To: Design
Subject: Kick-off, bedside moxibustion robot

Clinics of traditional medicine and rehabilitation wards burn moxa over patients by hand. It ties up a therapist and fills the room with smoke. They want a bedside robot: an arm with a burner head on a wheeled cabinet. They buy through a medical equipment dealer, and nurses will run it. We plan 120 a year.

What it must do:
- Treat skin 650 to 900 mm above the floor, up to 750 mm sideways from the cart's middle.
- Keep a gap of 30 to 60 mm to the skin, and watch skin temperature and distance as it does.
- Burn the standard cartridge, 38 mm across and 50 mm long with an 8.2 mm bore. Staff load it by hand; the machine lights it. No ash on the patient, no finger on the ember, a grip that can be held after a burn, and the smoke caught and filtered.
- Carry 3 kg at the tool face on top of the moxa head, for heavier heads later. The face is ISO 9409-1-50-4-M6.
- Move the burner at no more than 250 mm/s.
- If power fails, stay up, and let a nurse push the arm off the patient with 100 N or less.

Limits:
- Parked, 800 mm wide and 1,000 mm long; 105 kg at most.
- With the arm stretched over the bed, no tipping at a push on the console of 15 % of its weight (IEC 60601-1).
- 230 V wall socket, 950 W.
- Rooms at 15 to 35 °C; wiped with disinfectant daily.

Works cost should stay under 16,000 euros, with tooling written off over three years.

We assemble and test in house and have a general machine shop. Sheet metal, welding, castings, forgings, mouldings, formed plastics, printing, springs, finishing and circuit boards come from regular suppliers.

**Design reasoning**

**Reaching over a patient**

The burner has to stand square to the skin anywhere on a back. Five axes could do that, since the ember is round. But the sensors sit on one side of the burner and the smoke hose must not wind up, so I want to choose which side faces the elbow. So there are six.

I take 420 mm from shoulder to elbow and 380 mm from elbow to wrist, with another 104 mm to the tool axis. The shoulder axis is 960 mm up. For skin at 900 mm with a 60 mm gap, the wrist stands 285 mm above the nozzle's end, and also 285 mm above the shoulder. The arm then reaches √(800² − 285²) + 104 = 851 mm. The brief asks for 750.

The worst load is the arm straight out with a 2 kg head and 3 kg more. Those 5 kg at 0.9 m give 44 N m. The arm's own weight beyond the shoulder adds about 63. The shoulder, J2, therefore carries about 107 N m. The same sum gives 46 at J3 and 10 at J4. J5 and J6 see less than J4.

A bought arm would put much of the cost aim into one purchase. I design two joint sizes instead and use each three times, which makes 360 a year of nearly every joint piece.

**Joints that hold, and let go**

Each joint is a frameless motor on a 100:1 strain wave reducer with its own crossed roller bearing. With the rigid ring as output the ratio is 101. Speed is no issue: 250 mm/s at 0.9 m is 16 degrees a second, and the joints can do 150. Torque decides.

- J1 to J3: 1.5 N m × 101 × 0.75 = 113 N m rated, 204 peak. J2 needs 107, a thin margin. J3 needs 46. J1 lifts nothing: about 9 kg m² at 2 rad/s² takes 18 N m.
- J4 to J6: the motor could give 0.3 × 101 × 0.75 = 23 N m, but the reducer's average limit is 14. J4 needs 10.

The upper arm is a 76 mm aluminium tube. Where it is bored for its plugs, 2.5 mm of wall remains, and 107 N m gives about 10 MPa. The forearm, 58 mm with 2 mm left, sees about the same from 46 N m. The arm stands on four M8 on a 140 mm circle; when the arm reaches out in line with one of them, the opposite one is pulled with 107/0.14 = 764 N.

An ordinary spring brake needs a coil that lifts its whole clamping force. I let a small solenoid hold down a pin instead. When power fails, a spring lifts the pin's head between the points of a star on the rotor. The star is gripped by a wave washer, so it slips before the gear is hurt. At J2 and J3 that is 2 faces × 0.2 × 300 N × 13 mm × 101 = 158 N m, which the shim trims to 145, or 131 at the low end of a 10 % setting. J1 gets a 65 N washer and, with the gear's loss, slips at about 42 N m, so 75 N on the arm 0.56 m out swings the burner away. The price is a small drop before the pin catches, plus what the star slips as it stops the arm. With six points on every star the pin would catch after at most 60/101 = 0.6 degrees a joint, about 19 mm at the burner from J2 to J4 together. At full load J2's star, set 10 % low, slips at 0.9 × 195 = 176 N m with the gear's loss, so it would give 0.6 × 107/(176 − 107) = 0.93 degrees more, or 16 mm, and those of J3 and J4 3: together 38, over the 30 mm gap. So the large joints' stars have twelve points, which halves both at J2 and J3: 11 mm before the pins catch, 8 from the slip of J2's star and 2 from the other two, together 21. The small stars keep six, as twelve would leave the pin's head no play. Whether the pin still catches is to be tested.

**Fire, ash and smoke**

The cartridge burns on a sprung grate inside an ash tray with a fine gauze floor, aperture 0.25 mm. Tray and burner stand in a phenolic nozzle, which is also the grip. Phenolic stands heat and conducts it badly; the wall round the tray is 5.7 mm. Slots 10 mm wide in its floor keep fingers out. An 80 degree twist frees it for reloading.

Lighting happens in a port in the deck. An igniter rises into a closed thimble in the moxa's bore. It heats only while a reed switch feels the nozzle's magnet, and it rests 11 mm deep in a guide too narrow for a finger.

The moxa gives some 35 W. I draw 6 m³/h past it, which warms by 35/(0.002 × 1005) = 17 K. The hose is 24 mm outside. Running it inside the arm would look cleaner, but the wrist's hollow shafts are 7 mm inside, and a shaft that took the hose would need far larger reducers. It runs outside, in four clamps, to a tar trap, three filters and a blower. Power and CAN do go through the shafts, from drive to drive, and the camera's coaxial cable runs beside them in one piece.

Thermal array and range finder sit on a board slanted by 54 degrees and look under the nozzle's rim. At a 30 mm gap the line to the burner's axis passes 1.5 mm below the rim, and a scallop in the rim on that side leaves a few millimetres more. At 60 mm the spot lies about 9 degrees off their centre line.

**A narrow cart that must not tip**

My mass estimate is 86 kg; a heavier tally gives 95. With castors tucked under a cabinet 348 mm wide at the arm, the wheels would stand only about 100 mm from the middle when they trail inward. Then 95 kg gives 93 N m against up to 107 from the arm. Ballast to mend that would break the 105 kg limit, so the floor plate grows outriggers and the castors go out to 320 mm. Trailing inward that leaves 294. At 290 mm the cart would tip at a push of 123 N with the extra 3 kg at full stretch, where 129 are asked.

The floor plate is 10 mm steel and the top plate 8 mm, joined by six welded 30 mm tubes. The skin is ABS and carries none of the arm's load. The panels are screwed at the top and slide on pins below: 730 mm of ABS grows about 1.3 mm in 20 K, and there are 2 mm of room.

**What 120 a year pays for**

Joint housings and the elbow are sand cast in A356 and machined; at these numbers a die-casting tool would not pay. The caps are moulded in PC-ABS, since 720 a year in two sizes carry two simple tools and need no paint. That asks for draft and an even outer wall of 2 mm. Shafts, flanges and motor cases are turned. The deck is curved both ways, so it is vacuum formed over one tool; the panels are cut from ABS sheet and bent hot. Head shells and most small fittings are printed in PA12, and those in view are painted so that they wipe clean. Motors, reducers, encoders, supplies, computer, screen, filters and castors are bought.

**Building and servicing**

The frame comes first, then filter box, electrics and lift, then panels and deck. Joints are built on the bench and coupled from the base outward, with the harness threaded as they go. Head, burner and hose come last. Filters come out through the front door by thumb screws. The electrics face a removable rear cover, and each drive board lies under its joint's cap.

**Check**

- Reach: met, 851 mm at the highest skin and the widest gap, but only with the bed on the cart's left. Whether wards can always park it so must be asked.
- Gap and sensing: the centre lines clear the rim from 30 to 60 mm, but at 30 by only about 2 degrees. That the beams pass isn't shown: sensors with narrow enough ones have to be chosen; accuracy to be tested. Below about 23 mm the sensors lose the spot under the burner, so the head must lift before that, not at 10 mm as now.
- Cartridge: it fits, met: 38 mm in a 42 mm bore, 8.2 over an 8 mm thimble, 50 long in 54. Fingers: met with the nozzle on, since 10 mm slots stop a 12 mm test finger. With it off, missed: the ember lies open from above, so a latch must hold the nozzle until the burner is cool; that costs waiting time. A bolt at the bayonet that stays shut without power, and what tells it that the burner is cool, have to be worked out. Grip: missed by estimate. Beside a tray at 120 °C the wall resists 0.0057/0.3 = 0.02 m²K/W and the air outside 0.1, so the grip nears 100 °C; the tray needs an insulated gap, or the latch must wait for the grip too. Lighting, ash and smoke capture: to be tested.
- 3 kg extra: not shown on torque. 107 of 113 N m, with the flange down and the load on the tool axis, is too close for estimated masses; the arm has to be weighed, and J2 given a stronger motor if it's over. A payload centred 0.1 m further out adds 3 N m, which leaves about 3 at J2 and 1 at J4. J1's bearing takes the same moment as tilt, to be confirmed with the reducer's supplier.
- 250 mm/s: left to the controller's limit, to be tested. If that fails, missed: the joints can swing the burner at 2.4 m/s, so a separate speed guard must cut the drives' power. How it senses the speed apart from the controller, and where it trips, have to be worked out; whether the brake pins catch at the guard's limit is to be tested.
- Power failure: holding is met by calculation, 131 N m against 107 at J2. So is the push, 75 N at 0.56 m, or 83 at the top of a 10 % setting; within 0.46 m it can take over 100, so whether the burner ever treats there has to be worked out. The drop at full load is still open: 21 mm against 30 leaves out the fall while the coil lets go and the pin rises, which has to be timed and added; whether the pins catch is to be tested.
- Size: met, about 775 mm of 800 across the castors, and about 915 mm of 1,000 long with the hose loop. Mass: met by estimate, 86 to 95 kg of 105.
- Tipping with the moxa head: met. At 86 kg, (248 − 80)/0.98 = 171 N against 127; at 95 kg, about 198 against 140. With the extra 3 kg at full stretch and 86 kg: met, (89 × 9.81 × 0.294 − 107)/0.98 = 153 N against 131.
- 950 W: met. The fuses allow 576 W at 48 V and 180 W at 24 V, about 860 W from the wall at 88 % efficiency, and 945 at 80 %.
- Room temperature: met for panel growth; drives and supplies at 35 °C to be tested. Disinfectant on the paint and on the bare caps and bands: to be tested.
- Cost: not costed, so the 16,000 euros are unproven until quotes, labour and tooling are added up. Shared joints, sand castings, sheet panels and few moulds serve it.

The outside hose costs freedom: J1 keeps to −30 to 140 degrees from parked and J6 to −170 to 30. No hard stops back the controller up; J1 and J6 need them, or an overrun can tear the hose.

The nozzle's latch, the speed guard and these stops aren't in the model that follows. Please don't release it for patients before all three are in.

design.py (build123d, millimetres) builds the pieces and their assembly, and ends with product, the parts list, where each made piece names the folder of its shop programs. Its other words: bodies: what moves as one, the first standing still; joins: how the copies of a body hold; joints: a tree, each at 0 in the pose drawn; stops: copies that meet at the end of a range; couples: gears, screws, belts and cables; springs: their two ends; cables: drawn only; order: each copy with the way it comes from, and how far; show: about six seconds of the product at work; yearly: how many are made in a year; spec: the ratings, loads, sizes and flows of such a product; drives: what moves each axis; tools: tool points with their payload. Part 1 of 5:

FILE: design.py
"""Bedside moxibustion robot: a six-axis arm with a burner head on a wheeled cabinet."""

import functools
import math
from collections import defaultdict
from dataclasses import dataclass

from build123d import *


# ---------------------------------------------------------------- Arm
SHOULDER_Z, UPPER_ARM, FOREARM, ELBOW_OFFSET, FLANGE_Z = 960, 420, 380, 124, 87
YAW, LEAN, DIP, HEAD_TURN = -15.5, 28, 14.5, 173  # parked: the arm's plane, upper arm from upright, forearm from level, burner over the port
RATIO = 101  # 100:1 strain wave gear with the rigid ring as output
GAP = 1  # between two links
RUN_GAP = 0.5  # at least, round an output flange where it turns in its housing's mouth
LEAD = 0.5  # lead-in chamfers
SLIP, SOCKET_PLAY, BOND, SEAT, BUSH_PRESS = 0.04, 0.1, 0.1, 0.016, 0.08  # on the diameter: pilot, spigot in its socket, bonded seat, bearing in aluminium, polymer bush
CLEAR = {2.5: 2.9, 3: 3.4, 4: 4.5, 5: 5.5, 6: 6.6, 8: 9}  # clearance holes, ISO 273 medium
PITCH = {2: 0.4, 2.5: 0.45, 3: 0.5, 4: 0.7, 5: 0.8, 6: 1, 8: 1.25}
PILOT = {2.9: 2.3, 4.2: 3.3}  # holes for tapping screws
SUNK = 2.24  # ISO 10642 head over its thread
BAND_W, BAND_T, BAND_SPLIT = 8.5, 1.5, 1.5  # the strip that covers each joint's screws
RADIAL, RADIAL_AT = 3, 4.5  # screws through each socket, from its face
KEY_D, KEY_L, KEY_SLOT, KEY_DEPTH = 4, 10, 4.05, 7  # the dowel that clocks each spigot, and its slot under the band
CROSS_PIN, CROSS_PIN_L, CROSS_PIN_Z, CROSS_PIN_AT, TUBE_SKIM = 4, 6, 12, 180, 1  # the pin that clocks each bonded plug; what is bored out of the tube for the plug
CAP_SLANT, CAP_WALL, CAP_DRAFT, CAP_CROWN, CAP_GAP = 22, 2, 0.7, 3, 0.5
SLEEVE_BLEND, CAST_R = 4, 2  # where a port meets its housing, and the ledge its wall
# Brake, encoders and drive, up from the motor case's end
STAR_Z, STAR_T, SHIM_T, WAVE_T, WAVE_BITE = 6.5, 2, 0.5, 2, 0.2
PIN_D, PIN_HEAD, PIN_HEAD_T, PIN_IN, PIN_TOP, PIN_STROKE, PIN_ROOT = 4, 8, 1.5, 9, 13, 3, 0.5
SPRING_D, SPRING_WIRE, BRAKE_WIRE, BRAKE_SPRING = 5.6, 0.4, 0.35, 4.5
SOLENOID_D, SOLENOID_L, SOLENOID_NOSE, SOLENOID_PITCH, PLUNGER_D, ARMATURE_D, ARMATURE_Z = 13, 13, 6, 0.5, 2.5, 6, (2, 8)
DISC_T, READER_T, READ_GAP, DISC_STEP, DISC_PLAY, DISC_SCREW, DISC_SCREW_L = 3, 2, 0.5, 0.5, 0.02, 2, 4
BUSH_FLANGE, BUSH_PILOT = 1.5, 1
CARRIER_Z, CARRIER_T, BOARD_LIFT, CAP_LIFT, BOARD_T = 18, 3, 16, 8, 1.6
SPACER_AF, SPACER_STUD, CAP_FLOOR = 5.5, 5, 3
BUS_AT, ENCODER_AT, BRAKE_AT, MOTOR_AT, SHAFT_BUS_AT, WRIST_BUS_AT, VIDEO_AT = 30, 90, 150, 270, 90, 0, -5  # round the axis, from the port
LEAD_SLOT, PHASE_D, SIGNAL_D, VIDEO_D, LINER_T, FELT_T = 7, 1.5, 1.2, 1.4, 0.5, 3.5
SOCKET_H, MATED_H, CONTACT_PITCH, BUS_IN_Z, BUS_IN_MOUTH = 9, 17.6, 3, 4, 7  # Micro-Fit 3.0: the bare header, and with its plug in


@dataclass(frozen=True)
class JointSize:
    """One size of joint. Its axis is z, its output faces -z and its side port +x."""

    name: str
    d: float
    front: float
    port: float
    port_d: float
    cap: float
    cap_cut: float
    cap_d: float
    cap_edge: float
    post_r: float
    post_at: float
    tube_d: float
    flare: float
    # From here on the inside
    wall: float
    socket_d: float
    socket: float
    rim: float
    web: float
    bolt: float
    bolts: int
    gear_d: float
    gear_l: float
    ring_l: float
    ring_pcd: float
    ring_bolts: int
    out_d: float
    out_pcd: float
    out_bolts: int
    cup_d: float
    adapter: float
    flange: float
    ledge: float
    case_d: float
    case_end: float
    stator_d: float
    stator_l: float
    magnet_d: float
    bearing: tuple  # bore, outside, width, inner ring's shoulder
    barrel_d: float
    tail_d: float
    clutch: tuple  # nested wave washer: outside, thickness of all its turns, waves
    clip: tuple  # DIN 471: groove, thickness
    bore: float
    quill_d: float
    star_r: float
    star_points: int
    spacer_r: float
    spacer_at: float
    lead_at: float
    encoder_d: float
    board_d: float
    board_hole: float
    tube_wall: float
    plug: float
    bus_d: float
    plug_room: float

    band_d = property(lambda j: j.port_d - 1)
    room_d = property(lambda j: j.d - 2 * j.wall)
    pilot_d = property(lambda j: j.case_d + 1)
    out_z = property(lambda j: 3 - j.front)
    gear_z = property(lambda j: j.out_z + j.gear_l)
    case_z = property(lambda j: j.gear_z + j.adapter)
    ledge_z = property(lambda j: j.case_z + j.flange)
    front_bearing_z = property(lambda j: j.case_z + 3 - j.bearing[2])
    rear_bearing_z = property(lambda j: j.case_end - 2 - j.bearing[2])
    stator_z = property(lambda j: j.rear_bearing_z - 3 - j.stator_l)
    stator_top = property(lambda j: j.stator_z + j.stator_l)
    relief_r = property(lambda j: (j.ring_pcd - j.bolt - 3) / 2)
    beside_r = property(lambda j: (j.case_d + j.room_d) / 4)
    plug_d = property(lambda j: j.tube_d - 2 * j.tube_wall + TUBE_SKIM)
    cam_z = property(lambda j: j.gear_z - 7)
    pin_r = property(lambda j: j.star_r + PIN_D / 2 + 0.5)
    clip_z = property(lambda j: j.case_end + STAR_Z + STAR_T + WAVE_T)
    carrier_z = property(lambda j: j.case_end + CARRIER_Z)
    rotor_disc_z = property(lambda j: j.carrier_z - READER_T - READ_GAP - DISC_T)
    output_disc_z = property(lambda j: j.carrier_z + CARRIER_T + READER_T + READ_GAP)
    board_z = property(lambda j: j.carrier_z + CARRIER_T + BOARD_LIFT)
    boss_z = property(lambda j: j.board_z + BOARD_T + CAP_LIFT)
    quill_z = property(lambda j: j.out_z - j.web - 3)
    quill_end = property(lambda j: j.carrier_z + CARRIER_T + 7)
    step = property(lambda j: j.port + GAP + j.front)


LARGE = JointSize(
    "Large", d=118, front=63, port=78, port_d=115, cap=91, cap_cut=37, cap_d=113, cap_edge=15, post_r=48, post_at=-20, tube_d=76, flare=16,
    wall=4, socket_d=106, socket=12, rim=9, web=6, bolt=4, bolts=8,
    gear_d=110, gear_l=37, ring_l=23, ring_pcd=102, ring_bolts=12, out_d=85, out_pcd=77, out_bolts=16, cup_d=62,  # SHG-25 hat unit
    adapter=9, flange=5, ledge=10, case_d=83, case_end=33, stator_d=76, stator_l=30, magnet_d=44,
    bearing=(25, 37, 7, 28.8), barrel_d=28, tail_d=22, clutch=(30, 0.75, 4), clip=(21, 1.2), bore=18, quill_d=16,
    star_r=29, star_points=12, spacer_r=35, spacer_at=60, lead_at=240, encoder_d=42, board_d=104, board_hole=20, tube_wall=3, plug=28, bus_d=5, plug_room=18)
SMALL = JointSize(
    "Small", d=80, front=52, port=51, port_d=78, cap=82, cap_cut=26, cap_d=77, cap_edge=11, post_r=30, post_at=60, tube_d=58, flare=8,
    wall=3.5, socket_d=70, socket=10, rim=7, web=4, bolt=3, bolts=6,
    gear_d=70, gear_l=28.5, ring_l=16, ring_pcd=64, ring_bolts=8, out_d=50, out_pcd=44, out_bolts=8, cup_d=35,  # SHG-14 hat unit
    adapter=4, flange=4, ledge=8, case_d=56, case_end=24, stator_d=50, stator_l=26, magnet_d=28,
    bearing=(15, 24, 5, 17.9), barrel_d=17.5, tail_d=13, clutch=(19, 0.6, 3), clip=(12.4, 1), bore=10.5, quill_d=9,
    star_r=19, star_points=6, spacer_r=24, spacer_at=0, lead_at=305, encoder_d=28, board_d=67, board_hole=16, tube_wall=2.5, plug=22, bus_d=4, plug_room=12)
SEAL_CORD, SEAL_DEPTH, QUILL_WALL, SWING_WASHER_T = 1.5, 1.15, 1, 0.2
LINK_FLANGE = 4
ELBOW_DROP = ELBOW_OFFSET - LARGE.front - GAP  # from the elbow's socket face to the forearm's axis
ELBOW_WALL, ELBOW_END, ELBOW_PLUG = 4.5, 135, 25
# Sections of the elbow bend: inner point, outer point (along the forearm, out from the socket face), half height
ELBOW_ROWS = [((57.5, 10), (-57.5, 10), 57.5), ((58, 15), (-55, 32), 56.5), ((61, 19), (-42, 58), 54), ((67, 23), (-18, 80), 50),
              ((77, 26), (17, 92), 44.5), ((93, 28.5), (57, 95), 38.5), ((113, 30), (98, 92), 33), ((ELBOW_END, 30), (ELBOW_END, 90), 30)]
BASE_D, BASE_T, BASE_PCD, BASE_BOLT, BASE_BORE = 160, 12, 140, 8, 100
TOOL_PCD, TOOL_BOLT, TOOL_PILOT, TOOL_DOWEL, TOOL_FACE = 50, 6, 31.5, 6, 14  # ISO 9409-1-50-4-M6
HOSE_D = 24
CLAMP_W, CLAMP_T, CLAMP_SLIT, CLAMP_NECK, CLAMP_SEAT = 14, 3.5, 1, 8, 2.7
UPPER_CLAMPS, UPPER_HOSE_AT = (148, 284), 57  # along the upper arm, and round it
FORE_CLAMPS, FORE_HOSE_AT = (148, 280), 65

# ---------------------------------------------------------------- Head: z = 0 at the tool flange, +x toward the burner
LOBE_X, LOBE_D, LOBE_TOP, LOBE_EDGE = 110, 116, 46, 8
CASE_W, CASE_END, CASE_BOTTOM, CASE_EDGE = 96, 76, -130, 5
HEAD_SEAM, HEAD_WALL, SHELL_GAP, HEAD_BEAD = -50, 2.5, 0.4, 6
NECK_D, NECK_Z, NOZZLE_Z, NOZZLE_END, SCALLOPS, SCALLOP_AT, SCALLOP_DEPTH, SCALLOP_R = 74, -108, -135, -198, 6, 45, 8, 18
HATCH_X, HATCH_Z, HATCH_R = 58, -104, 10
THUMB_AT, THUMB_Z, THUMB = 113, -106, (26, 26)  # finger dimples above the nozzle
POD, POD_X, POD_TOP, POD_EDGE, POD_WALL, POD_SCREWS = (34, 44, 88), -50, -49, 7, 2, (-66, -86)
CAMERA, CAMERA_L, LENS_D, PLUG_D, PLUG_L, PLUG_THREAD = 29, 48, 26, 19, 46, 12
HEAD_PLATE_T, ADAPTER_D, ADAPTER_BORE, PLATE_GROMMET, CAMERA_CORD = 4, 63, 20, 14, 3.5
UPPER_BOSSES = [(-29, 29), (-29, -29), (LOBE_X + 30, 41), (LOBE_X + 30, -41)]
LOWER_LUGS = [(-6, 40), (-6, -40), (44, 40), (44, -40)]
HATCH_BOSSES = [(-29, 29), (-29, -29), (22, 41), (22, -41)]
STAND_OFF, EYE_X, EYE_Z = 25, -30, -120  # the sensors look under the nozzle's rim, at the skin on the burner's axis
SENSOR_TILT = round(math.degrees(math.atan2(LOBE_X - EYE_X, EYE_Z - NOZZLE_END + STAND_OFF)))
# On the sensor board: x up its slope from the sensors, z away from the skin
SENSOR_BOARD, SENSOR_X, SENSOR_HOLES, SENSOR_POST = (62, 44), 24, (26, 36), 4
SENSOR_EYES, EYE_D, EYE_BAY = [(0, 7), (0, -7)], 10.5, (8, 29)  # thermal array and range finder; roof and width of the bay that they look out of
HEAD_BUS, CAMERA_SOCKET, VIDEO_SOCKET = (30, 0), (52, -12), (48, -2)
BURNER_THREAD, BURNER_PITCH, THREAD_L, SHIELD_D, FIBRE_T, FIBRE_Z = 48, 1.5, 10, 52, 6, -122
BURNER_D, BURNER_BORE, BURNER_TOP, KEEPER_D, KEEPER_L, KEEPER_Z = 46, 42, -119, 3, 50, -117  # a pin across the shield keeps burner and moxa down
BURNER_END, BURNER_FLANGE, BURNER_FLANGE_T, HOOD_TOP, STUB_D, STUB_BORE, STUB_TOP = -165, 62, 3, -10, 22, 18, 32
MESH_D, MESH_T, MESH_GAP, MESH_LIFT, MESH_HUB, MESH_BARS, MESH_BAR, POST_R, POST_D, POST_HEAD = 59, 1, 8, 3, 14, 15, 1.2, 26, 4, 5.5
THIMBLE_D, THIMBLE_BORE, THIMBLE_UP, THIMBLE_DOWN, THIMBLE_COLLAR = 8, 6.4, 9, 10.5, 11  # from the mesh's underside
GAUZE_Z, GAUZE_T, GAUZE_RIM, GAUZE_RIM_T, GAUZE_HOLE, ASH_TRAY_WALL = -182, 0.2, 3, 1, 8.5, 1
GUARD_Z, GUARD_T, GUARD_SLOT, GUARD_PITCH, GUARD_D, NOZZLE_BORE = -189, 3, 10, 13, 57, 62.6  # the finger guard in the nozzle
BAYONET_D, BAYONET_H, LUG_D, LUG_T, LUGS, TWIST, GATE_W, BAYONET_PLAY = 66, 8, 69.4, 3, 3, 80, 6, 0.3
NOZZLE_SEAL, NOZZLE_SEAL_SQUEEZE = (60, 69, 3), 1
MAGNET_D, MAGNET_T, DOCK_MAGNET_D, DOCK_MAGNET_SUNK, DOCK_MAGNET_AT, DOCK_MAGNET_Z = 10, 3, 15, 0.8, 270, -180
PIPS, PIP_Z, PIP_D, HATCH_NUBS, NUB_D, NUB_H = 4, -131, 4, [(-10, 36), (-10, -36)], 12, 4  # round the neck, and under the hatch
MOXA_D, MOXA_L, MOXA_BORE = 38, 50, 8.2
CUFF_D, CUFF_Z, CUFF_L, STRETCH = 30, 14, 32, 0.97  # soft sleeves are made under size

# ---------------------------------------------------------------- Cabinet: J1 stands over the origin, the console lies toward +y
HALF_W, TAPER, NOSE_Y, NOSE_R, REAR_Y, REAR_R = 174, 5, -170, 115, 560, 70
PANEL_T, SEAM, SEAM_Z, SIDE_SEAM_Y = 4, 1.5, 840, -60  # deck and panels are of flame-retardant sheet
SKIRT_GAP = 2  # the panels hang from the top plate, and slide down their floor pins as they warm
SLOPE, SLOPE_Y, SLOPE_END, SLOPE_BLENDS = 14, 312, 475, (300, 40)  # the console, and the seam under it, fall toward the rear
DECK_Z, DECK_EDGE, DECK_DRAFT, DECK_WALL = 888, 20, 3, 3
DECK_LINE = [(-210, 856), (85, 871), (185, DECK_Z)]  # along the middle, from the nose to the level part
CONSOLE_Y, CONSOLE_Z, CONSOLE_EDGE = 370, 979, 7
SWEEP_R, SWEEP_BLEND, SWEEP_LEAN = 900, 26, 7  # the console's hollow front
MOUND_D, MOUND_Z, MOUND_SLOPE, COLLAR_D, COLLAR_EDGE, COLLAR_H, DECK_HOLE = 182, 878, 24, 175, 3, 9, 120
PORT_D, PORT_T, PORT_HOLE, PAD_D, PAD_T, PAD_HOLE, PAD_SLITS = 128, 5, 116, 116, 2, 52, 8
PORT_NECK, FINGER_WELL, DOCK_SWITCH, DOCK_SWITCH_R = 10, (26, 8), (6, 6, 14), 48  # under the entry pad; the reed stands upright, along the field of the nozzle's magnet
FITTING_AT, FITTING_TILT, FITTING_PAD, FITTING_HOLE, FITTING_D, FITTING_L = (26, -126, 871), 35, 40, 25, 33, 27
CORD_AT, CORD_D, GROMMET_HOLE = (-8, -143), 3, 8
RIM_T, RIM_INSET, RIM_EDGE = 8, 5, 4
SCREEN, SCREEN_AT, SCREEN_WELL = (190, 112), (0, 74), (176, 98)  # across, and down the console's slope
STICK_AT, STOP_AT, BUTTON_HOLE, CONSOLE_OPENING = (26, 152), (158, 40), 22.5, (352, 148)
DOOR_SWEEP, DOOR_TOP, DOOR_BOTTOM, DOOR_R, DOOR_GAP = 44, 808, 111, 65, 2.5
GRIP, GRIP_Z, GRIP_DEPTH, GRIP_BAR, GRIP_LEGS = (122, 76), 668, 26, 14, 72
HINGE_AT, HINGE_IN, HINGE_ZS, HINGE_PIN, PIN_L, HINGE_H, CHEEK, NECK_R, NECK_T, DOOR_OPEN, CATCH_AT, CATCH_Z = 56, 10, (190, 695), 4, 24, 80, 5, 28, 7, 95, 38, 560
ORANGE_PAD, ORANGE_PAD_AT, ORANGE_PAD_T = (140, 68), (414, 884), 5
STRIP, STRIP_AT, STRIP_T = (18, 320), (460, 594), 2
HOLDER_AT, HOLDER, HOLDER_WALL, POCKET = (338, 668), 88, 3, 128  # the pendant's cradle, and the shallow pocket that it stands in
START_AT = (360, 780)  # on the operator's left
HANDSET, HANDSET_WALL, PENDANT_AT, PENDANT_SWING = (38, 114, 18), 2, (2, 612), 100
HANDSET_SCREWS, HANDSET_SEAT, KEYPAD, KEYPAD_TAIL = [(0, -40), (-8.5, 36), (8.5, 36)], 3.5, (22, 56, 1), 18
COVER_W, LAP_W, LAP_T, COVER_ZS, DECK_TAB, DECK_TAB_SCREWS = 260, 32, 10, (170, 450, 740), (140, 50), 110  # rear cover
INLET_AT, INLET_HOLE, SPEAKER_Z, SPEAKER_D, VENT, VENT_ZS = (50, 170), (28, 48), 590, 66, (120, 5), (270, 680)
# Frame and what it carries
FLOOR_RIM, OUTRIGGER_W, FLOOR_R, FLOOR_Z, FLOOR_T, BUMPER = 4, 90, 30, 98, 10, 6
TOP_Z, TOP_T, TOP_INSET, TOP_END = 824, 8, 8, 460
UPRIGHT, UPRIGHT_WALL, UPRIGHT_X, UPRIGHT_YS = 30, 2, 140, (-45, 105, 400)
RIVET_NUT_D, RIVET_NUT_L, RIVET_NUT_RIM, CLINCH_D = 6, 10, 1, 5.4
BUFFER_AT, BUFFER_D, BUFFER_H, REEL_AT, REEL_D, REEL_H, REEL_SCREWS, REEL_TURN = (0, 240), 40, 60, (-62, -108), 64, 22, 78, 45
# With the castors trailing inward and the arm stretched over the bed with the extra 3 kg, a push of 153 N at the console tips the cart; IEC 60601-1 asks for 15 % of its weight, 131 N
CASTORS, CASTOR_PLATE, CASTOR_HOLES, WHEEL_D, WHEEL_W, CASTOR_TRAIL = [(320, -130), (320, 520)], 62, 46, 75, 26, 26
BLOCK, BLOCK_HOLE, BLOCK_YS, BLOCK_AT, DECK_BLOCK_Y, DECK_POST_R, BLOCK_PIN, BLOCK_PIN_L = (40, 24, 15), 14, (10, 250), 65, 430, 72, 4, 16
BOX, BOX_DEEP, BOX_H, BOX_T, BOX_LIP, BOX_DECK, BOX_GASKET, FOAM_T = 200, 150, 420, 1.5, 20, 130, 4, 6  # filter box; sleeves stop the squeeze of its foam at a third
FILTERS = {"Carbon filter": 120, "Fine filter": 70, "Prefilter": 25}
BLOWER_D, BLOWER_H, BLOWER_EYE, BLOWER_PCD, EXHAUST_D, TRAP_D, TRAP_H, TRAP_PCD = 133, 62, 70, 104, 90, 60, 80, 90
BLOWER_TURN = 90  # its outlet blows along the box's width, a diameter clear of the wall
TRAY_W, TRAY_ZS, TRAY_T = 310, (200, 790), 2
# Units on the tray: middle, size, distance between the lugs on each long side. All screws face the rear cover and lie within its opening
UNITS = {"Drive supply": ((0, 285), (250, 127, 41), 190), "Control supply": ((-40, 435), (215, 115, 30), 120), "Computer": ((-62, 707), (140, 130, 48), 80), "Brake chopper": ((-60, 608), (94, 41, 35), 36)}
UNIT_LUG, UNIT_LUG_T = 12, 2
RAIL_Z, RAIL_L, RAIL_SCREWS, STOP_BOARD, STOP_BOARD_AT, STOP_BOARD_HOLES, EARTH_AT = 545, 220, 200, (96, 120), (62, 690), (88, 112), (-85, 480)
STOP_PLUGS = {"supply": (-26, -52), "coil 1": (4, -52), "coil 2": (22, -52), "blower": (41, -28), "lift": (41, 28), "igniter": (26, 52), "start": (9, 52), "pendant": (-7, 52),
              "stop": (-26, 52), "computer": (-41, 0), "dock": (41, 6)}
CUP_D, CUP_DEPTH, CUP_FLANGE, CUP_T, GUIDE_D, GUIDE_BORE, GUIDE_H = 80, 60, 90, 0.8, 14, 11.6, 50  # at rest the igniter lies 11 deep in the guide, which is too narrow for a finger
LIFT_STROKE, LIFT_LIGHT, LIFT_BODY, LIFT_TOP, LIFT_SCREWS, ROD_D, ROD_L = 60, 56, (32, 24, 120), 725, (25, 95), 11, 107  # at 56 the igniter touches the thimble's end; at 59 the mesh strikes its lip
IGNITER_D, IGNITER_L, IGNITER_THREAD, IGNITER_FOOT = 5, 33, 8, 8


# ---------------------------------------------------------------- Sketching aids
BASE = (Align.CENTER, Align.CENTER, Align.MIN)
TOP = (Align.CENTER, Align.CENTER, Align.MAX)
sin, cos, tan = (lambda a, f=f: f(math.radians(a)) for f in (math.sin, math.cos, math.tan))


def polar(r, angle):
    return r * cos(angle), r * sin(angle)


def circle_of(d, count, start=0):
    return [polar(d / 2, start + 360 * k / count) for k in range(count)]


def corners(w, h):
    return [(x * w / 2, y * h / 2) for x in (-1, 1) for y in (-1, 1)]


def outline(points, plane=Plane.XZ):
    """A closed sketch through (u, v); a third number chamfers that corner, or rounds it if negative."""
    with BuildSketch(plane) as sketch:
        Polygon(*[p[:2] for p in points], align=None)
        for u, v, size in (p for p in points if len(p) == 3):
            corner = sketch.vertices().sort_by_distance((u, v, 0))[0]
            chamfer(corner, size) if size > 0 else fillet(corner, -size)
    return sketch.sketch


def holes(points, d, z, depth, mode=Mode.SUBTRACT):
    """Round holes along z, from z up by depth (down, if negative); with Mode.ADD, bosses."""
    with Locations(*[(x, y, min(z, z + depth)) for x, y in points]):
        Cylinder(d / 2, abs(depth), align=BASE, mode=mode)


def bosses(points, d, z, height):
    holes(points, d, z, height, Mode.ADD)


def spokes(r, z, count, start=None):
    """Places round the z axis that look outward."""
    start = 180 / count if start is None else start
    return [Rot(0, 0, start + 360 * k / count) * Pos(r, 0, z) * Rot(0, 90, 0) for k in range(count)]


def sunk_holes(places, bolt, depth):
    with Locations(*places):
        CounterSinkHole(CLEAR[bolt] / 2, SUNK * bolt / 2 + 0.1, depth, 90)


def ring(bore, d, height, z=0):
    with BuildPart() as part:
        revolve(outline([(bore / 2, z), (d / 2, z), (d / 2, z + height), (bore / 2, z + height)]), Axis.Z)
    return part.part


# ---------------------------------------------------------------- Where the six joints lie
def joint_at(j, place, spin):
    """The next joint, whose output enters the port of the joint at place."""
    return place * Pos(j.step, 0, 0) * Rot(0, 90, 0) * Rot(0, 0, spin)


J1 = Pos(0, 0, SHOULDER_Z) * Rot(0, 0, YAW)
J2 = joint_at(LARGE, J1, 180 + LEAN)
J3 = J2 * Pos(UPPER_ARM, 0, 0) * Rot(0, 0, 180)
ELBOW = J3 * Pos(0, 0, -LARGE.front - GAP) * Rot(0, 0, 90 - LEAN - DIP)
J4 = ELBOW * Pos(FOREARM, 0, -ELBOW_DROP) * Rot(0, 180, 0)
J5 = J4 * Rot(0, 0, -DIP) * Pos(0, 0, -SMALL.step) * Rot(0, -90, 0) * Rot(0, 180, 0) * Rot(0, 0, 180)
J6 = J5 * Pos(0, 0, -SMALL.step) * Rot(0, 0, 90) * Rot(0, -90, 0)
HEAD = Pos((J6 * Pos(0, 0, -FLANGE_Z)).position) * Rot(0, 0, YAW + HEAD_TURN)
PORT_XY = tuple(round(v) for v in tuple((HEAD * Pos(LOBE_X, 0, 0)).position)[:2])


# ---------------------------------------------------------------- Joints
def port_place(j):
    """The port's face, looking out."""
    return Pos(j.port, 0, 0) * Rot(0, 90, 0)


def cap_plane(j, lift=0):
    return Plane((0, 0, j.cap_cut + lift), x_dir=(cos(CAP_SLANT), 0, sin(CAP_SLANT)), z_dir=(-sin(CAP_SLANT), 0, cos(CAP_SLANT)))


def socket_cut(j):
    """What is machined out of a socket whose face is z = 0: the bore for a spigot, the rebate for the band and the slot for the dowel."""
    r, band = j.socket_d / 2, j.band_d / 2
    with BuildPart() as cut:
        revolve(outline([(0, -j.socket), (r, -j.socket), (r, -LEAD), (r + LEAD, 0), (band, 0), (band, -BAND_W), (band + 3, -BAND_W), (band + 3, 20), (0, 20)]), Axis.Z)
        Box(band + 1, KEY_SLOT, KEY_DEPTH, align=(Align.MIN, Align.CENTER, Align.MAX))
    return cut.part


def socket_screws(j):
    return spokes(j.band_d / 2, -RADIAL_AT, j.bolts)


@functools.cache
def housing_body(j, stock=0):
    """The outside of a housing; with stock, it runs on past its three machined faces."""
    with BuildPart() as body:
        with Locations((0, 0, -j.front - stock)):
            Cylinder(j.d / 2, j.front + j.cap + stock, align=BASE, rotation=(0, 0, 180))
        with Locations(Plane.YZ):
            Cylinder(j.port_d / 2, j.port + stock, align=BASE, rotation=(0, 0, 90))
        fillet([e for e in body.edges() if e.geom_type == GeomType.BSPLINE], SLEEVE_BLEND)
        split(bisect_by=cap_plane(j, stock), keep=Keep.BOTTOM)
    return body.part


@functools.cache
def housing_core(j, stock=0):
    """The cored room: two crossing bores, and the ledge that carries the drive."""
    r, front, hub, mouth, far = j.room_d / 2, j.gear_d / 2 - max(stock, 0.5), j.pilot_d / 2 - stock, j.socket_d / 2 - 3, 30
    with BuildPart() as core:
        revolve(outline([(0, -j.front - far), (front, -j.front - far), (front, j.ledge_z - stock, -CAST_R), (hub, j.ledge_z - stock), (hub, j.ledge_z + j.ledge), (r, j.ledge_z + j.ledge, -CAST_R),
                         (r, j.cap + 5), (0, j.cap + 5)], Plane.XZ.rotated((0, 0, 180))), Axis.Z)
        with Locations(Plane.YZ):
            Cylinder(mouth, j.port + far, align=BASE, rotation=(0, 0, 90))
        add(ring(2 * hub, j.d - 1, j.ledge, j.ledge_z), rotation=(0, 0, 180), mode=Mode.SUBTRACT)
        if stock:
            add(ring(2 * hub, j.gear_d, stock, j.ledge_z - stock), rotation=(0, 0, 180), mode=Mode.SUBTRACT)
    return core.part


def gear_screws(j):
    return circle_of(j.ring_pcd, j.ring_bolts, 180 / j.ring_bolts)


def housing(j):
    with BuildPart() as part:
        add(housing_body(j))
        add(housing_core(j), mode=Mode.SUBTRACT)
        r = j.gear_d / 2  # centres the reducer by its outer ring
        revolve(outline([(0, -j.front), (r + LEAD, -j.front), (r, LEAD - j.front), (r, j.ledge_z), (j.pilot_d / 2 + LEAD, j.ledge_z), (j.pilot_d / 2, j.ledge_z + LEAD), (0, j.ledge_z + LEAD)]), Axis.Z, mode=Mode.SUBTRACT)
        add(port_place(j) * socket_cut(j), mode=Mode.SUBTRACT)
        holes(gear_screws(j), j.bolt, j.ledge_z, j.ledge)
        sunk_holes([port_place(j) * place for place in socket_screws(j)], RADIAL, 6)
    return part.part


def cap_body(j, wall=0):
    r, top, edge, knee = j.d / 2 - wall, j.cap - wall, j.cap_d / 2 - wall, j.cap_cut + j.d / 2 * tan(CAP_SLANT) - 10
    with BuildPart() as body:
        with BuildSketch(Plane.XZ) as sketch:
            with BuildLine():
                Polyline((0, top), (0, 0), (r + j.cap_cut * tan(CAP_DRAFT), 0), (r + (j.cap_cut - knee) * tan(CAP_DRAFT), knee), (edge, top - CAP_CROWN))
                TangentArc((0, top), (edge, top - CAP_CROWN), tangent=(1, 0))
            make_face()
            fillet(sketch.vertices().sort_by_distance((edge, top, 0))[0], j.cap_edge - wall)
        revolve(axis=Axis.Z)
    return body.part


def posts(j):
    return circle_of(2 * j.post_r, 3, j.post_at)


def cap_wells(j):
    """The wells for a cap's three screws."""
    with BuildPart() as wells:
        with Locations(*[(x, y, j.boss_z + CAP_FLOOR) for x, y in posts(j)]):
            Cone(3, 3.3, 15, align=BASE)
            Cylinder(CLEAR[3] / 2, CAP_FLOOR, align=TOP)
    return wells.part


def cap(j):
    with BuildPart() as room:
        add(cap_body(j, CAP_WALL))
        with Locations(*[(x, y, j.boss_z - 1.5) for x, y in posts(j)]):
            Cone(4.3, 4.7, 20, align=BASE, mode=Mode.SUBTRACT)
        bosses(posts(j), 6.6, j.boss_z, -2)  # the spacers enter the bosses, and centre the cap
    with BuildPart() as part:
        add(cap_body(j))
        add([room.part, cap_wells(j)], mode=Mode.SUBTRACT)
        split(bisect_by=cap_plane(j, CAP_GAP), keep=Keep.TOP)
    return part.part


def band(j):
    r = j.band_d / 2
    with BuildPart() as part:
        revolve(outline([(r, 0), (r + BAND_T, 0), (r + BAND_T, BAND_W - 0.2), (r, BAND_W - 0.2)]), Axis.Z, 360 - math.degrees(BAND_SPLIT / r))
    return part.part


def key_place(r, face):
    """Where the dowel of a spigot crosses the radius r."""
    return spokes(r, face - RADIAL_AT, 1, 0)[0]


def spigot_holes(j, face):
    """Tapped holes and the dowel's hole across a spigot, whose socket's face lies at z = face."""
    with Locations(*spokes(j.socket_d / 2 + 1, face - RADIAL_AT, j.bolts)):
        Cylinder(RADIAL / 2, j.rim + 2, align=TOP, mode=Mode.SUBTRACT)
    with Locations(key_place(j.socket_d / 2 + 1, face)):
        Cylinder(KEY_D / 2, j.rim + 2, align=TOP, mode=Mode.SUBTRACT)


def output_screws(j):
    return circle_of(j.out_pcd, j.out_bolts)


def output_flange(j):
    r, face, inner, back = (j.socket_d - SOCKET_PLAY) / 2, -j.front - GAP, j.socket_d / 2 - j.rim, j.out_z - j.web
    bore, pilot, neck = j.quill_d / 2 + BOND / 2, j.out_d / 2 + SLIP / 2, min(r, j.gear_d / 2 - RUN_GAP)
    shoulder = [(r, face), (neck, face)] if neck < r else []
    with BuildPart() as part:
        revolve(outline([(bore - QUILL_WALL, j.quill_z), (bore - QUILL_WALL, j.quill_z - 1), (bore + 3, j.quill_z - 1), (bore + 3, back), (inner, back), (inner, face - j.socket, LEAD),
                         (r, face - j.socket, LEAD), *shoulder, (neck, j.out_z + 2, LEAD), (pilot, j.out_z + 2, LEAD), (pilot, j.out_z), (bore, j.out_z, LEAD), (bore, j.quill_z)]), Axis.Z)
        holes(output_screws(j), CLEAR[j.bolt], back, j.web)
        spigot_holes(j, face)
    return part.part


def quill(j):
    """The hollow output shaft: it guards the harness and turns the absolute disc, which stands on its shoulder."""
    r, seat = j.quill_d / 2, (j.quill_d - DISC_STEP - DISC_PLAY) / 2
    with BuildPart() as part:
        revolve(outline([(r - QUILL_WALL, j.quill_z), (r, j.quill_z, 0.3), (r, j.output_disc_z), (seat, j.output_disc_z), (seat, j.quill_end, 0.3), (r - QUILL_WALL, j.quill_end)]), Axis.Z)
    return part.part


def adapter_plate(j):
    """It bears and seals on the flexspline's rigid flange only; the diaphragm flexes in the relief."""
    r, back, seat = j.gear_d / 2 - 0.3, (j.stator_d - SLIP) / 2, (j.bearing[1] - SEAT) / 2
    lip, floor, end = seat - 1.5, j.gear_z + SEAL_DEPTH, j.case_z + 3
    with BuildPart() as part:
        revolve(outline([(lip, floor), (j.relief_r, floor), (j.relief_r, j.gear_z), (r, j.gear_z, 0.3), (r, j.case_z, 0.3), (back, j.case_z),
                         (back, end, LEAD), (seat, end, LEAD), (seat, j.front_bearing_z), (lip, j.front_bearing_z)]), Axis.Z)
        holes(gear_screws(j), CLEAR[j.bolt], j.gear_z, j.adapter)
    return part.part


def spacers(j):
    return circle_of(2 * j.spacer_r, 3, j.spacer_at)


def lead_slot_r(j):
    return j.spacer_r - 4


def motor_case(j):
    """The rear bearing slides into its seat and is bonded clear of the lip: the front one alone locates the rotor."""
    r, pilot, bore, seat = j.case_d / 2, (j.pilot_d - SOCKET_PLAY) / 2, j.stator_d / 2, (j.bearing[1] + SLIP) / 2
    stop, floor, lip, rim = j.stator_top, j.rear_bearing_z, j.case_end - 1.5, j.gear_d / 2 - 0.3
    with BuildPart() as part:
        revolve(outline([(bore, j.case_z, LEAD), (rim, j.case_z, 0.3), (rim, j.ledge_z, 0.3), (pilot, j.ledge_z), (pilot, j.ledge_z + 5), (r, j.ledge_z + 6), (r, j.case_end, 1),
                         (seat - 1.5, j.case_end), (seat - 1.5, lip), (seat, lip), (seat, floor, LEAD), (j.spacer_r - 3, floor), (j.spacer_r - 3, stop), (bore, stop)]), Axis.Z)
        holes(gear_screws(j), CLEAR[j.bolt], j.case_z, j.flange)
        holes(spacers(j), 3, j.case_end, stop - j.case_end)
        holes([polar(j.pin_r, BRAKE_AT)], PIN_D, j.case_end, stop - j.case_end)
        with BuildSketch(Plane.XY.offset(stop)):  # the phase leads leave sideways, well under the brake
            SlotCenterPoint(polar(r, j.lead_at), polar(lead_slot_r(j), j.lead_at), LEAD_SLOT)
        extrude(amount=j.case_end - stop, mode=Mode.SUBTRACT)
    return part.part


def rotor_shaft(j, stock=0):
    """stock is left on the seats that are ground. The wave washer holds the circlip against the far flank of its groove."""
    bore, seat, barrel, tail = j.bore / 2, j.bearing[0] / 2 + 0.005 + stock, j.barrel_d / 2, j.tail_d / 2
    cam, groove, disc = (j.bearing[0] - 1 - SLIP) / 2 + stock, j.clip[0] / 2, (j.tail_d - DISC_STEP - DISC_PLAY) / 2
    nose, first, collar = j.out_z + 3, j.case_z + 3, j.stator_z + j.stator_l - 3
    shoulder, end = j.case_end + STAR_Z - SHIM_T, j.carrier_z - READER_T - READ_GAP
    with BuildPart() as part:
        revolve(outline([(bore, nose), (cam, nose, 0.3), (cam, j.cam_z), (seat, j.cam_z), (seat, first), (barrel, first, 0.3), (barrel, collar), (barrel + 1.5, collar), (barrel + 1.5, collar + 3),
                         (barrel, collar + 3), (barrel, j.rear_bearing_z), (seat, j.rear_bearing_z), (seat, shoulder, 0.3), (tail, shoulder), (tail, j.clip_z - 0.1), (groove, j.clip_z - 0.1),
                         (groove, j.clip_z + j.clip[1]), (tail, j.clip_z + j.clip[1]), (tail, j.rotor_disc_z), (disc, j.rotor_disc_z), (disc, end, 0.3), (bore, end)]), Axis.Z)
    return part.part


def brake_star(j):
    with BuildPart() as part:
        with BuildSketch() as sketch:
            Circle(j.star_r - 4)
            with PolarLocations(j.star_r / 2, j.star_points, BRAKE_AT + 180 / j.star_points):  # the pin stands midway between two points
                RectangleRounded(j.star_r - 0.2, 5, 1)
            fillet([v for v in sketch.vertices() if abs(math.hypot(v.X, v.Y) - j.star_r + 4) < 0.01 and v.distance_to((j.star_r - 4, 0, 0)) > 0.01], 1)
            Circle(j.tail_d / 2 + 0.15, mode=Mode.SUBTRACT)
        extrude(amount=STAR_T)
    return part.part


def make_brake_pin(stock=0):
    r, head = (PIN_D - 0.06) / 2, BRAKE_SPRING
    with BuildPart() as part:
        revolve(outline([(0, -PIN_IN), (r + stock, -PIN_IN, 0.3), (r + stock, head, -PIN_ROOT), (PIN_HEAD / 2, head), (PIN_HEAD / 2, head + PIN_HEAD_T), (r, head + PIN_HEAD_T, -PIN_ROOT), (r, PIN_TOP, 0.3), (0, PIN_TOP)]), Axis.Z)
    return part.part


def make_brake_spring():
    return ring(SPRING_D - 2 * BRAKE_WIRE, SPRING_D, BRAKE_SPRING)


def sockets(j):
    """Radius and angle of the sockets under a drive board. The two tall ones stand at its rim, where a finger reaches them with the cap off."""
    reach, rim = j.encoder_d / 2, j.board_d / 2
    return {"motor": (rim - (6.5 if j is LARGE else 5.5), MOTOR_AT), "bus": (rim - 7, BUS_AT), "brake": (j.pin_r + 4, BRAKE_AT - 30),
            "rotor encoder": (reach + 14, ENCODER_AT), "output encoder": (reach + 6, ENCODER_AT - 18)}


def encoder_carrier(j):
    with BuildPart() as part:
        with BuildSketch():
            Circle(j.case_d / 2 + 0.5)
            with PolarLocations(j.post_r - 6, 3, j.post_at):
                SlotCenterToCenter(12, 7.5)
            Circle(j.quill_d / 2 + 1, mode=Mode.SUBTRACT)
            for r, angle in (sockets(j)[name] for name in ("motor", "bus")):  # notches, through which the tall plugs go on from below
                with PolarLocations(r - 5.5, 1, angle):
                    RectangleRounded(20, j.plug_room, 1.5, align=(Align.MIN, Align.CENTER), mode=Mode.SUBTRACT)
            with PolarLocations(sockets(j)["rotor encoder"][0] - 6, 1, ENCODER_AT):
                RectangleRounded(20, 5, 2, align=(Align.MIN, Align.CENTER), mode=Mode.SUBTRACT)
        extrude(amount=CARRIER_T)
        holes(spacers(j), CLEAR[3], 0, CARRIER_T)
        holes(posts(j), 3, 0, CARRIER_T)
        holes([polar(j.pin_r, BRAKE_AT)], SOLENOID_NOSE, 0, CARRIER_T)
    return part.part


def drive_board(j):
    with BuildPart() as part:
        add(ring(j.board_hole, j.board_d, BOARD_T))
        holes(posts(j), 3.2, 0, BOARD_T)
    return part.part


# Bought parts of a joint
def flexspline(j):
    """The reducer's fixed part: hat flexspline and the crossed-roller bearing's outer ring."""
    r, race, cup, front = (j.gear_d - SLIP) / 2, j.out_d / 2 + 0.05, j.cup_d / 2, j.gear_z - j.ring_l
    with BuildPart() as part:
        revolve(outline([(cup, j.out_z + 3), (cup + 0.5, j.out_z + 3), (cup + 0.5, j.gear_z - 3), (race, j.gear_z - 3), (race, front + 9.05), (race + 2, front + 9.05), (race + 2, front + 3.95), (race, front + 3.95),
                         (race, front), (r, front, LEAD), (r, j.gear_z), (cup, j.gear_z)]), Axis.Z)
        holes(gear_screws(j), CLEAR[j.bolt], front, j.ring_l)
    return part.part


def circular_spline(j):
    """The reducer's output: rigid ring and the crossed-roller bearing's inner ring."""
    r, bore, front = j.out_d / 2, j.cup_d / 2 + 0.6, j.gear_z - j.ring_l
    with BuildPart() as part:
        revolve(outline([(bore, j.out_z), (r, j.out_z, LEAD), (r, front + 4), (r + 2, front + 4), (r + 2, front + 9), (r, front + 9), (r, j.gear_z - 3.5), (bore, j.gear_z - 3.5)]), Axis.Z)
        holes(output_screws(j), j.bolt, j.out_z, 2.5 * j.bolt)
    return part.part


def wave_generator(j):
    bore, r, nose = (j.bearing[0] - 1) / 2, j.cup_d / 2 - 0.2, j.out_z + 3
    with BuildPart() as part:
        revolve(outline([(bore, nose), (r, nose, LEAD), (r, nose + j.gear_l / 4, LEAD), (bore + 3, nose + j.gear_l / 4), (bore + 3, j.cam_z), (bore, j.cam_z)]), Axis.Z)
    return part.part


def stator(j):
    r, bore, top, head = j.stator_d / 2 - 0.02, j.magnet_d / 2 + 0.6, j.stator_z + j.stator_l, 4
    with BuildPart() as part:
        revolve(outline([(bore, j.stator_z + head), (bore + 1, j.stator_z + head), (bore + 1, j.stator_z, -1.5), (r - 1.5, j.stator_z, -1.5), (r - 1.5, j.stator_z + head), (r, j.stator_z + head),
                         (r, top, LEAD), (bore, top)]), Axis.Z)
    return part.part


def magnet_ring(j):
    return ring(j.barrel_d + BOND, j.magnet_d, j.stator_l - 7, j.stator_z + 4)


def bearing_ring(j, outer):
    bore, d, width, shoulder = j.bearing
    return ring(shoulder + 0.1, d, width) if outer else ring(bore, shoulder, width)


def o_ring(j):
    with BuildPart() as part:
        with BuildSketch(Plane.XZ):
            with Locations((j.relief_r - SEAL_CORD / 2, j.gear_z + SEAL_DEPTH / 2)):
                Circle(SEAL_CORD / 2)
        revolve(axis=Axis.Z)
    return part.part


def encoder_disc(j, shaft_d):
    """It stands on its shaft's shoulder. It drives nothing, so its set screw gets only 0.03 N m, which the thin output shaft bears."""
    with BuildPart() as part:
        add(ring(shaft_d - DISC_STEP, j.encoder_d, DISC_T))
        with Locations(*spokes(0, DISC_T / 2, 1, 0)):
            Cylinder(DISC_SCREW / 2, j.encoder_d, align=BASE, mode=Mode.SUBTRACT)
    return part.part


def encoder_reader(j, step=0):
    """Its bore is centred by the support bush."""
    return ring(j.quill_d + 2 + 2 * step + BUSH_PRESS + SLIP, j.encoder_d, READER_T)


def wave_washer(j, t=None):
    d, t, waves = j.clutch[0], t or j.clutch[1], j.clutch[2]
    bore, swing = j.tail_d + 0.3, (WAVE_T + WAVE_BITE - t) / 2
    with BuildPart() as part:
        for crest in range(2 * waves):
            for angle in (180 / waves * (crest + k / 6) for k in range(7)):
                with BuildSketch(Plane.XZ.rotated((0, 0, angle))):
                    with Locations(((d + bore) / 4, (WAVE_T - WAVE_BITE) / 2 - swing * cos(waves * angle))):
                        Rectangle((d - bore) / 2, t)
            loft()
    return part.part


def support_bush(j):
    """Its flange centres the output encoder's reader, and its other end the rotor encoder's."""
    bore, r = j.quill_d / 2 + 0.08, j.quill_d / 2 + 1 + BUSH_PRESS / 2
    with BuildPart() as part:
        revolve(outline([(bore, -BUSH_PILOT), (r, -BUSH_PILOT, 0.3), (r, CARRIER_T), (r + BUSH_FLANGE, CARRIER_T), (r + BUSH_FLANGE, CARRIER_T + BUSH_PILOT), (bore, CARRIER_T + BUSH_PILOT)]), Axis.Z)
    return part.part


def shaft_liner(j):
    """Keeps the harness off the turning output shaft and its edges."""
    r, rim, low, top = j.quill_d / 2 - QUILL_WALL - BOND, j.quill_d / 2 - DISC_STEP, j.quill_z - 2, j.quill_end
    with BuildPart() as part:
        revolve(outline([(r - LINER_T, low), (r, low), (r, top), (rim, top), (rim, top + LINER_T), (r - LINER_T, top + LINER_T, -LINER_T)]), Axis.Z)
    return part.part


def circlip(j):
    with BuildPart() as part:
        add(ring(j.clip[0], j.tail_d + 5, j.clip[1]))
        Box(j.tail_d, 2, 4, align=(Align.MIN, Align.CENTER, Align.CENTER), mode=Mode.SUBTRACT)
    return part.part


def make_solenoid():
    rod, room, top = PLUNGER_D / 2 + 0.05, ARMATURE_D / 2 + 0.05, ARMATURE_Z[1] + PIN_STROKE
    with BuildPart() as part:
        revolve(outline([(rod, -CARRIER_T), (SOLENOID_NOSE / 2, -CARRIER_T), (SOLENOID_NOSE / 2, 0), (SOLENOID_D / 2, 0), (SOLENOID_D / 2, SOLENOID_L, 1), (0, SOLENOID_L),
                         (0, top), (room, top), (room, ARMATURE_Z[0]), (rod, ARMATURE_Z[0])]), Axis.Z)
    return part.part


def make_plunger():
    tip, (low, high) = PIN_TOP - CARRIER_Z - CARRIER_T, ARMATURE_Z
    with BuildPart() as part:
        revolve(outline([(0, tip), (PLUNGER_D / 2, tip), (PLUNGER_D / 2, low), (ARMATURE_D / 2, low), (ARMATURE_D / 2, high), (0, high)]), Axis.Z)
    return part.part


# ---------------------------------------------------------------- Links
BASE_H = SHOULDER_Z - LARGE.front - GAP - TOP_Z


def base_bolts():
    return circle_of(BASE_PCD, 4, 45)


def make_arm_base():
    r = LARGE.port_d / 2
    with BuildPart() as part:
        revolve(outline([(BASE_BORE / 2, -BASE_H, LEAD), (BASE_D / 2, -BASE_H, LEAD), (BASE_D / 2, BASE_T - BASE_H, 1), (r, BASE_T - BASE_H, -4), (r, 0), (BASE_BORE / 2, 0)]), Axis.Z)
        add(socket_cut(LARGE), mode=Mode.SUBTRACT)
        holes(base_bolts(), CLEAR[BASE_BOLT], -BASE_H, BASE_T)
        holes(circle_of(BASE_PCD, 2), 6, -BASE_H, BASE_T)
        holes(deck_posts(), 4, -BASE_H, BASE_T)
        sunk_holes(socket_screws(LARGE), RADIAL, 6)
    return part.part


def link_neck(j):
    """From a port's face to the end of the link's tube."""
    return GAP + LINK_FLANGE + j.flare + 2


def cross_pin(d, z, angle=CROSS_PIN_AT):
    return spokes(d / 2, z, 1, angle)[0]


def cross_holes(places):
    with Locations(*places):
        Cylinder(CROSS_PIN / 2, CROSS_PIN_L, align=TOP, mode=Mode.SUBTRACT)


def link_end_pin(j):
    """The forearm's end faces the other way round than its tube."""
    return cross_pin(j.plug_d, link_neck(j) + CROSS_PIN_Z, CROSS_PIN_AT - 180 * (j is SMALL))


def tube_pins(j, length):
    return [cross_pin(j.tube_d, z) for z in (CROSS_PIN_Z, length - CROSS_PIN_Z)]


def link_end(j):
    """z = 0 is the face of the port that it enters."""
    spigot, r, plug, top = (j.socket_d - SOCKET_PLAY) / 2, j.tube_d / 2, (j.plug_d - BOND) / 2, link_neck(j)
    inner, bore = j.socket_d / 2 - j.rim, j.tube_d / 2 - j.tube_wall - 3
    with BuildPart() as part:
        revolve(outline([(inner, -j.socket, LEAD), (spigot, -j.socket, LEAD), (spigot, GAP), (j.band_d / 2 + BAND_T, GAP), (j.band_d / 2 + BAND_T, GAP + LINK_FLANGE, -1.5), (r, GAP + LINK_FLANGE, -j.flare), (r, top),
                         (plug, top), (plug, top + j.plug, 1), (bore, top + j.plug, LEAD), (bore, GAP + LINK_FLANGE + 2), (inner, -1)]), Axis.Z)
        spigot_holes(j, 0)
        cross_holes([link_end_pin(j)])
    return part.part


UPPER_TUBE = UPPER_ARM - 2 * (LARGE.port + link_neck(LARGE))
FORE_TUBE = FOREARM - ELBOW_END - SMALL.port - link_neck(SMALL)


def tube_seat(j):
    return max(j.plug, ELBOW_PLUG) + 1


def link_tube(j, length):
    r, bore, seat, deep = j.tube_d / 2, j.tube_d / 2 - j.tube_wall, j.plug_d / 2, tube_seat(j)
    with BuildPart() as part:
        revolve(outline([(seat, 0, LEAD), (r, 0), (r, length), (seat, length, LEAD), (seat, length - deep), (bore, length - deep), (bore, deep), (seat, deep)]), Axis.Z)
        cross_holes(tube_pins(j, length))
    return part.part


@functools.cache
def elbow_body(wall=0):
    """The bend from the elbow's socket (face on z = 0, looking up) to the forearm, which leaves along +x."""
    with BuildPart() as body:
        for (x0, z0), (x1, z1), half in ELBOW_ROWS:
            across = Vector(x1 - x0, 0, z0 - z1)
            with BuildSketch(Plane(((x0 + x1) / 2, 0, -(z0 + z1) / 2), x_dir=across, z_dir=across.cross(Vector(0, 1, 0)))):
                Ellipse(across.length / 2 - wall, half - wall)
        loft()
    return body.part


def elbow_mouth():
    return Pos(ELBOW_END, 0, -ELBOW_DROP) * Rot(0, 90, 0)


ELBOW_SPIGOT = SMALL.plug_d - BOND
ELBOW_PIN = elbow_mouth() * cross_pin(SMALL.plug_d, CROSS_PIN_Z)
ELBOW_BORE = 44


@functools.cache
def elbow_core(far=0):
    with BuildPart() as core:
        add(elbow_body(ELBOW_WALL))
        with Locations(elbow_mouth() * Pos(0, 0, -6)):
            Cylinder(LARGE.d / 4, 12, align=BASE, mode=Mode.SUBTRACT)
        fillet(core.edges().group_by(Axis.X)[-1], CAST_R)
        with Locations(elbow_mouth() * Pos(0, 0, -7)):
            Cylinder(ELBOW_BORE / 2, ELBOW_PLUG + 7 + far, align=BASE)
        holes([(0, 0)], 2 * LARGE.port_d, -LARGE.socket - 4, 20)
        bosses([(0, 0)], LARGE.socket_d - 6, -LARGE.socket - 5, LARGE.socket + 5 + far)
    return core.part


def make_elbow():
    with BuildPart() as part:
        add(elbow_body())
        bosses([(0, 0)], LARGE.port_d, 0, -ELBOW_ROWS[0][0][1])
        add(elbow_mouth() * plug_of(ELBOW_SPIGOT, ELBOW_PLUG))
        add(elbow_core(1), mode=Mode.SUBTRACT)
        cross_holes([ELBOW_PIN])
        add(socket_cut(LARGE), mode=Mode.SUBTRACT)
        sunk_holes(socket_screws(LARGE), RADIAL, 6)
    return part.part


def plug_of(d, length):
    with BuildPart() as part:
        revolve(outline([(0, 0), (d / 2, 0), (d / 2, length, LEAD), (0, length)]), Axis.Z)
    return part.part


TOOL_H = FLANGE_Z - SMALL.front - GAP


def tool_bolts():
    return circle_of(TOOL_PCD, 4, 45)

def make_tool_flange():
    """z = 0 is its socket's face; the ISO 9409-1-50-4-M6 face looks down."""
    r, room = SMALL.port_d / 2, SMALL.socket_d / 2 - 3
    with BuildPart() as part:
        revolve(outline([(TOOL_PILOT / 2, -TOOL_H, LEAD), (r, -TOOL_H, 1), (r, 0), (room, 0), (room, TOOL_FACE - TOOL_H), (TOOL_PILOT / 2, TOOL_FACE - TOOL_H, LEAD)]), Axis.Z)
        add(socket_cut(SMALL), mode=Mode.SUBTRACT)
        holes(tool_bolts(), TOOL_BOLT, -TOOL_H, TOOL_FACE)
        holes([(TOOL_PCD / 2, 0)], TOOL_DOWEL, -TOOL_H, TOOL_FACE)
        sunk_holes(socket_screws(SMALL), RADIAL, 5)
    return part.part


def hose_offset(j):
    return j.tube_d / 2 + CLAMP_NECK + HOSE_D / 2


def clamp_screws(j):
    """Seats of the two screws that draw a hose clamp shut: one in its neck, one in the ear behind the tube."""
    x = j.tube_d / 2 + CLAMP_NECK / 2
    return [Pos(side * x, CLAMP_SEAT, 0) * Rot(-90, 0, 0) for side in (1, -1)]


def hose_clamp(j, heads):
    """Half a clamp round a link's tube and the hose, which lies toward +x. One half takes the screws' heads, the other their threads."""
    r, eye = j.tube_d / 2, HOSE_D / 2 + 0.3
    with BuildPart() as part:
        with BuildSketch():
            Circle(r + CLAMP_T)
            RectangleRounded(2 * (r + CLAMP_NECK), 14, 2.5)
            with Locations((hose_offset(j), 0)):
                Circle(eye + CLAMP_T)
                Circle(eye, mode=Mode.SUBTRACT)
            Circle(r, mode=Mode.SUBTRACT)
            split(bisect_by=Plane.XZ.offset(-CLAMP_SLIT / 2), keep=Keep.BOTTOM)
        extrude(amount=CLAMP_W / 2, both=True)
        with Locations(*clamp_screws(j)):
            Cylinder((CLEAR[3] if heads else PILOT[2.9]) / 2, 2 * r, mode=Mode.SUBTRACT)
            if heads:
                Cylinder(2.95, r, align=BASE, mode=Mode.SUBTRACT)
    return part.part


# ---------------------------------------------------------------- Head
HEAD_PLATE_TOP = HEAD_SEAM + HEAD_PLATE_T
LOBE = Pos(LOBE_X, 0, 0)


def case_plan(inset=0):
    with BuildSketch() as sketch:
        with BuildLine():
            r = CASE_W / 2 - inset
            Polyline((0, -r), (CASE_END - inset, -r), (CASE_END - inset, r), (0, r))
            ThreePointArc((0, r), (-r, 0), (0, -r))
        make_face()
        fillet(sketch.vertices().group_by(Axis.X)[-1], CASE_EDGE - inset)
    return sketch.sketch


@functools.cache
def lobe_body(wall=0):
    r, neck, top, bend = LOBE_D / 2 - wall, NECK_D / 2 - wall, LOBE_TOP - wall, HEAD_SEAM - HEAD_BEAD - 2
    with BuildPart() as body:
        revolve(outline([(0, top), (r, top, wall - LOBE_EDGE), (r, bend - 14 + wall / 2, wall - 34), (neck, NECK_Z + 8 + wall / 2, -22 - wall), (neck, NOZZLE_Z - wall), (0, NOZZLE_Z - wall)]), Axis.Z)
    return body.part


@functools.cache
def head_body(wall=0):
    with BuildPart() as body:
        extrude(Pos(0, 0, -0.5 - wall) * case_plan(wall), CASE_BOTTOM + 0.5 + 2 * wall)
        fillet(body.edges().group_by(Axis.Z)[0] + body.edges().group_by(Axis.Z)[-1], CASE_EDGE - 1 - wall)
        add(LOBE * lobe_body(wall))
    return body.part


def head_plan(inset):
    with BuildSketch() as sketch:
        add(case_plan(inset))
        with Locations(LOBE):
            Circle(LOBE_D / 2 - inset)
    return sketch.sketch


CAMERA_LEAD = (LOBE_X - 26, -30)  # where the camera's lead enters the lobe


def make_upper_shell():
    with BuildPart() as room:
        add(head_body(HEAD_WALL))
        holes(UPPER_BOSSES, 11, HEAD_PLATE_TOP, 16)
    with BuildPart() as part:
        add(head_body())
        add(room.part, mode=Mode.SUBTRACT)
        split(bisect_by=Plane.XY.offset(HEAD_SEAM + SHELL_GAP), keep=Keep.TOP)
        holes([(0, 0)], ADAPTER_D + 1, 0, -5)
        holes([(LOBE_X, 0)], CUFF_D + 1, LOBE_TOP, -5)
        holes([CAMERA_LEAD], GROMMET_HOLE, LOBE_TOP, -5)
        holes(UPPER_BOSSES, PILOT[2.9], HEAD_PLATE_TOP, 12)
    return part.part


def hatch_zone(grow):
    x, z = HATCH_X + grow, HATCH_Z + grow
    with BuildPart() as zone:
        extrude(outline([(-CASE_W, z), (x, z, -HATCH_R - grow), (x, CASE_BOTTOM - 9), (-CASE_W, CASE_BOTTOM - 9)]), CASE_W, both=True)
    return zone.part


def pod_screws():
    """From inside the lower shell, through the pod's wall into the camera."""
    return [Pos(HEAD_WALL - CASE_W / 2 + 1, 0, z) * Rot(0, 90, 0) for z in POD_SCREWS]


BAYONET_TOP = NOZZLE_Z + BAYONET_H
GATE_FROM = (360 / LUGS - TWIST) / 2  # from the middle of a lug
GATE_R = (BAYONET_D + GATE_W) / 2 - 0.1
SEAL_SEAT_Z = BAYONET_TOP + NOZZLE_SEAL[2] - NOZZLE_SEAL_SQUEEZE


def bayonet_socket():
    """In the lower shell's neck: three ledges for the nozzle's lugs, each with a ramp and a stop, and the seal's shoulder."""
    r, bore, inner, ledge = NECK_D / 2 - 1, LUG_D / 2 + BAYONET_PLAY, BAYONET_D / 2 + BAYONET_PLAY, BAYONET_TOP - LUG_T
    with BuildPart() as catch:
        revolve(outline([(inner, NOZZLE_Z, LEAD), (r, NOZZLE_Z), (r, ledge), (inner, ledge)], Plane.XZ.rotated((0, 0, -GATE_FROM))), Axis.Z, 2 * GATE_FROM)
        with Locations(Pos(r, -3, ledge) * Rot(10, 0, 0)):
            Box(20, 20, 5, align=(Align.CENTER, Align.MAX, Align.MIN), mode=Mode.SUBTRACT)
        bosses([polar(GATE_R, GATE_FROM)], GATE_W - BAYONET_PLAY, NOZZLE_Z, BAYONET_H - NOZZLE_SEAL_SQUEEZE)
        add(ring(2 * inner, 2 * r, BAYONET_H, NOZZLE_Z), mode=Mode.INTERSECT)
    with BuildPart() as part:
        revolve(outline([(bore, NOZZLE_Z), (r, NOZZLE_Z), (r, SEAL_SEAT_Z + 2), (NOZZLE_SEAL[0] / 2, SEAL_SEAT_Z + 2), (NOZZLE_SEAL[0] / 2, SEAL_SEAT_Z), (bore, SEAL_SEAT_Z)]), Axis.Z)
        with PolarLocations(0, LUGS):
            add(catch.part)
    return part.part
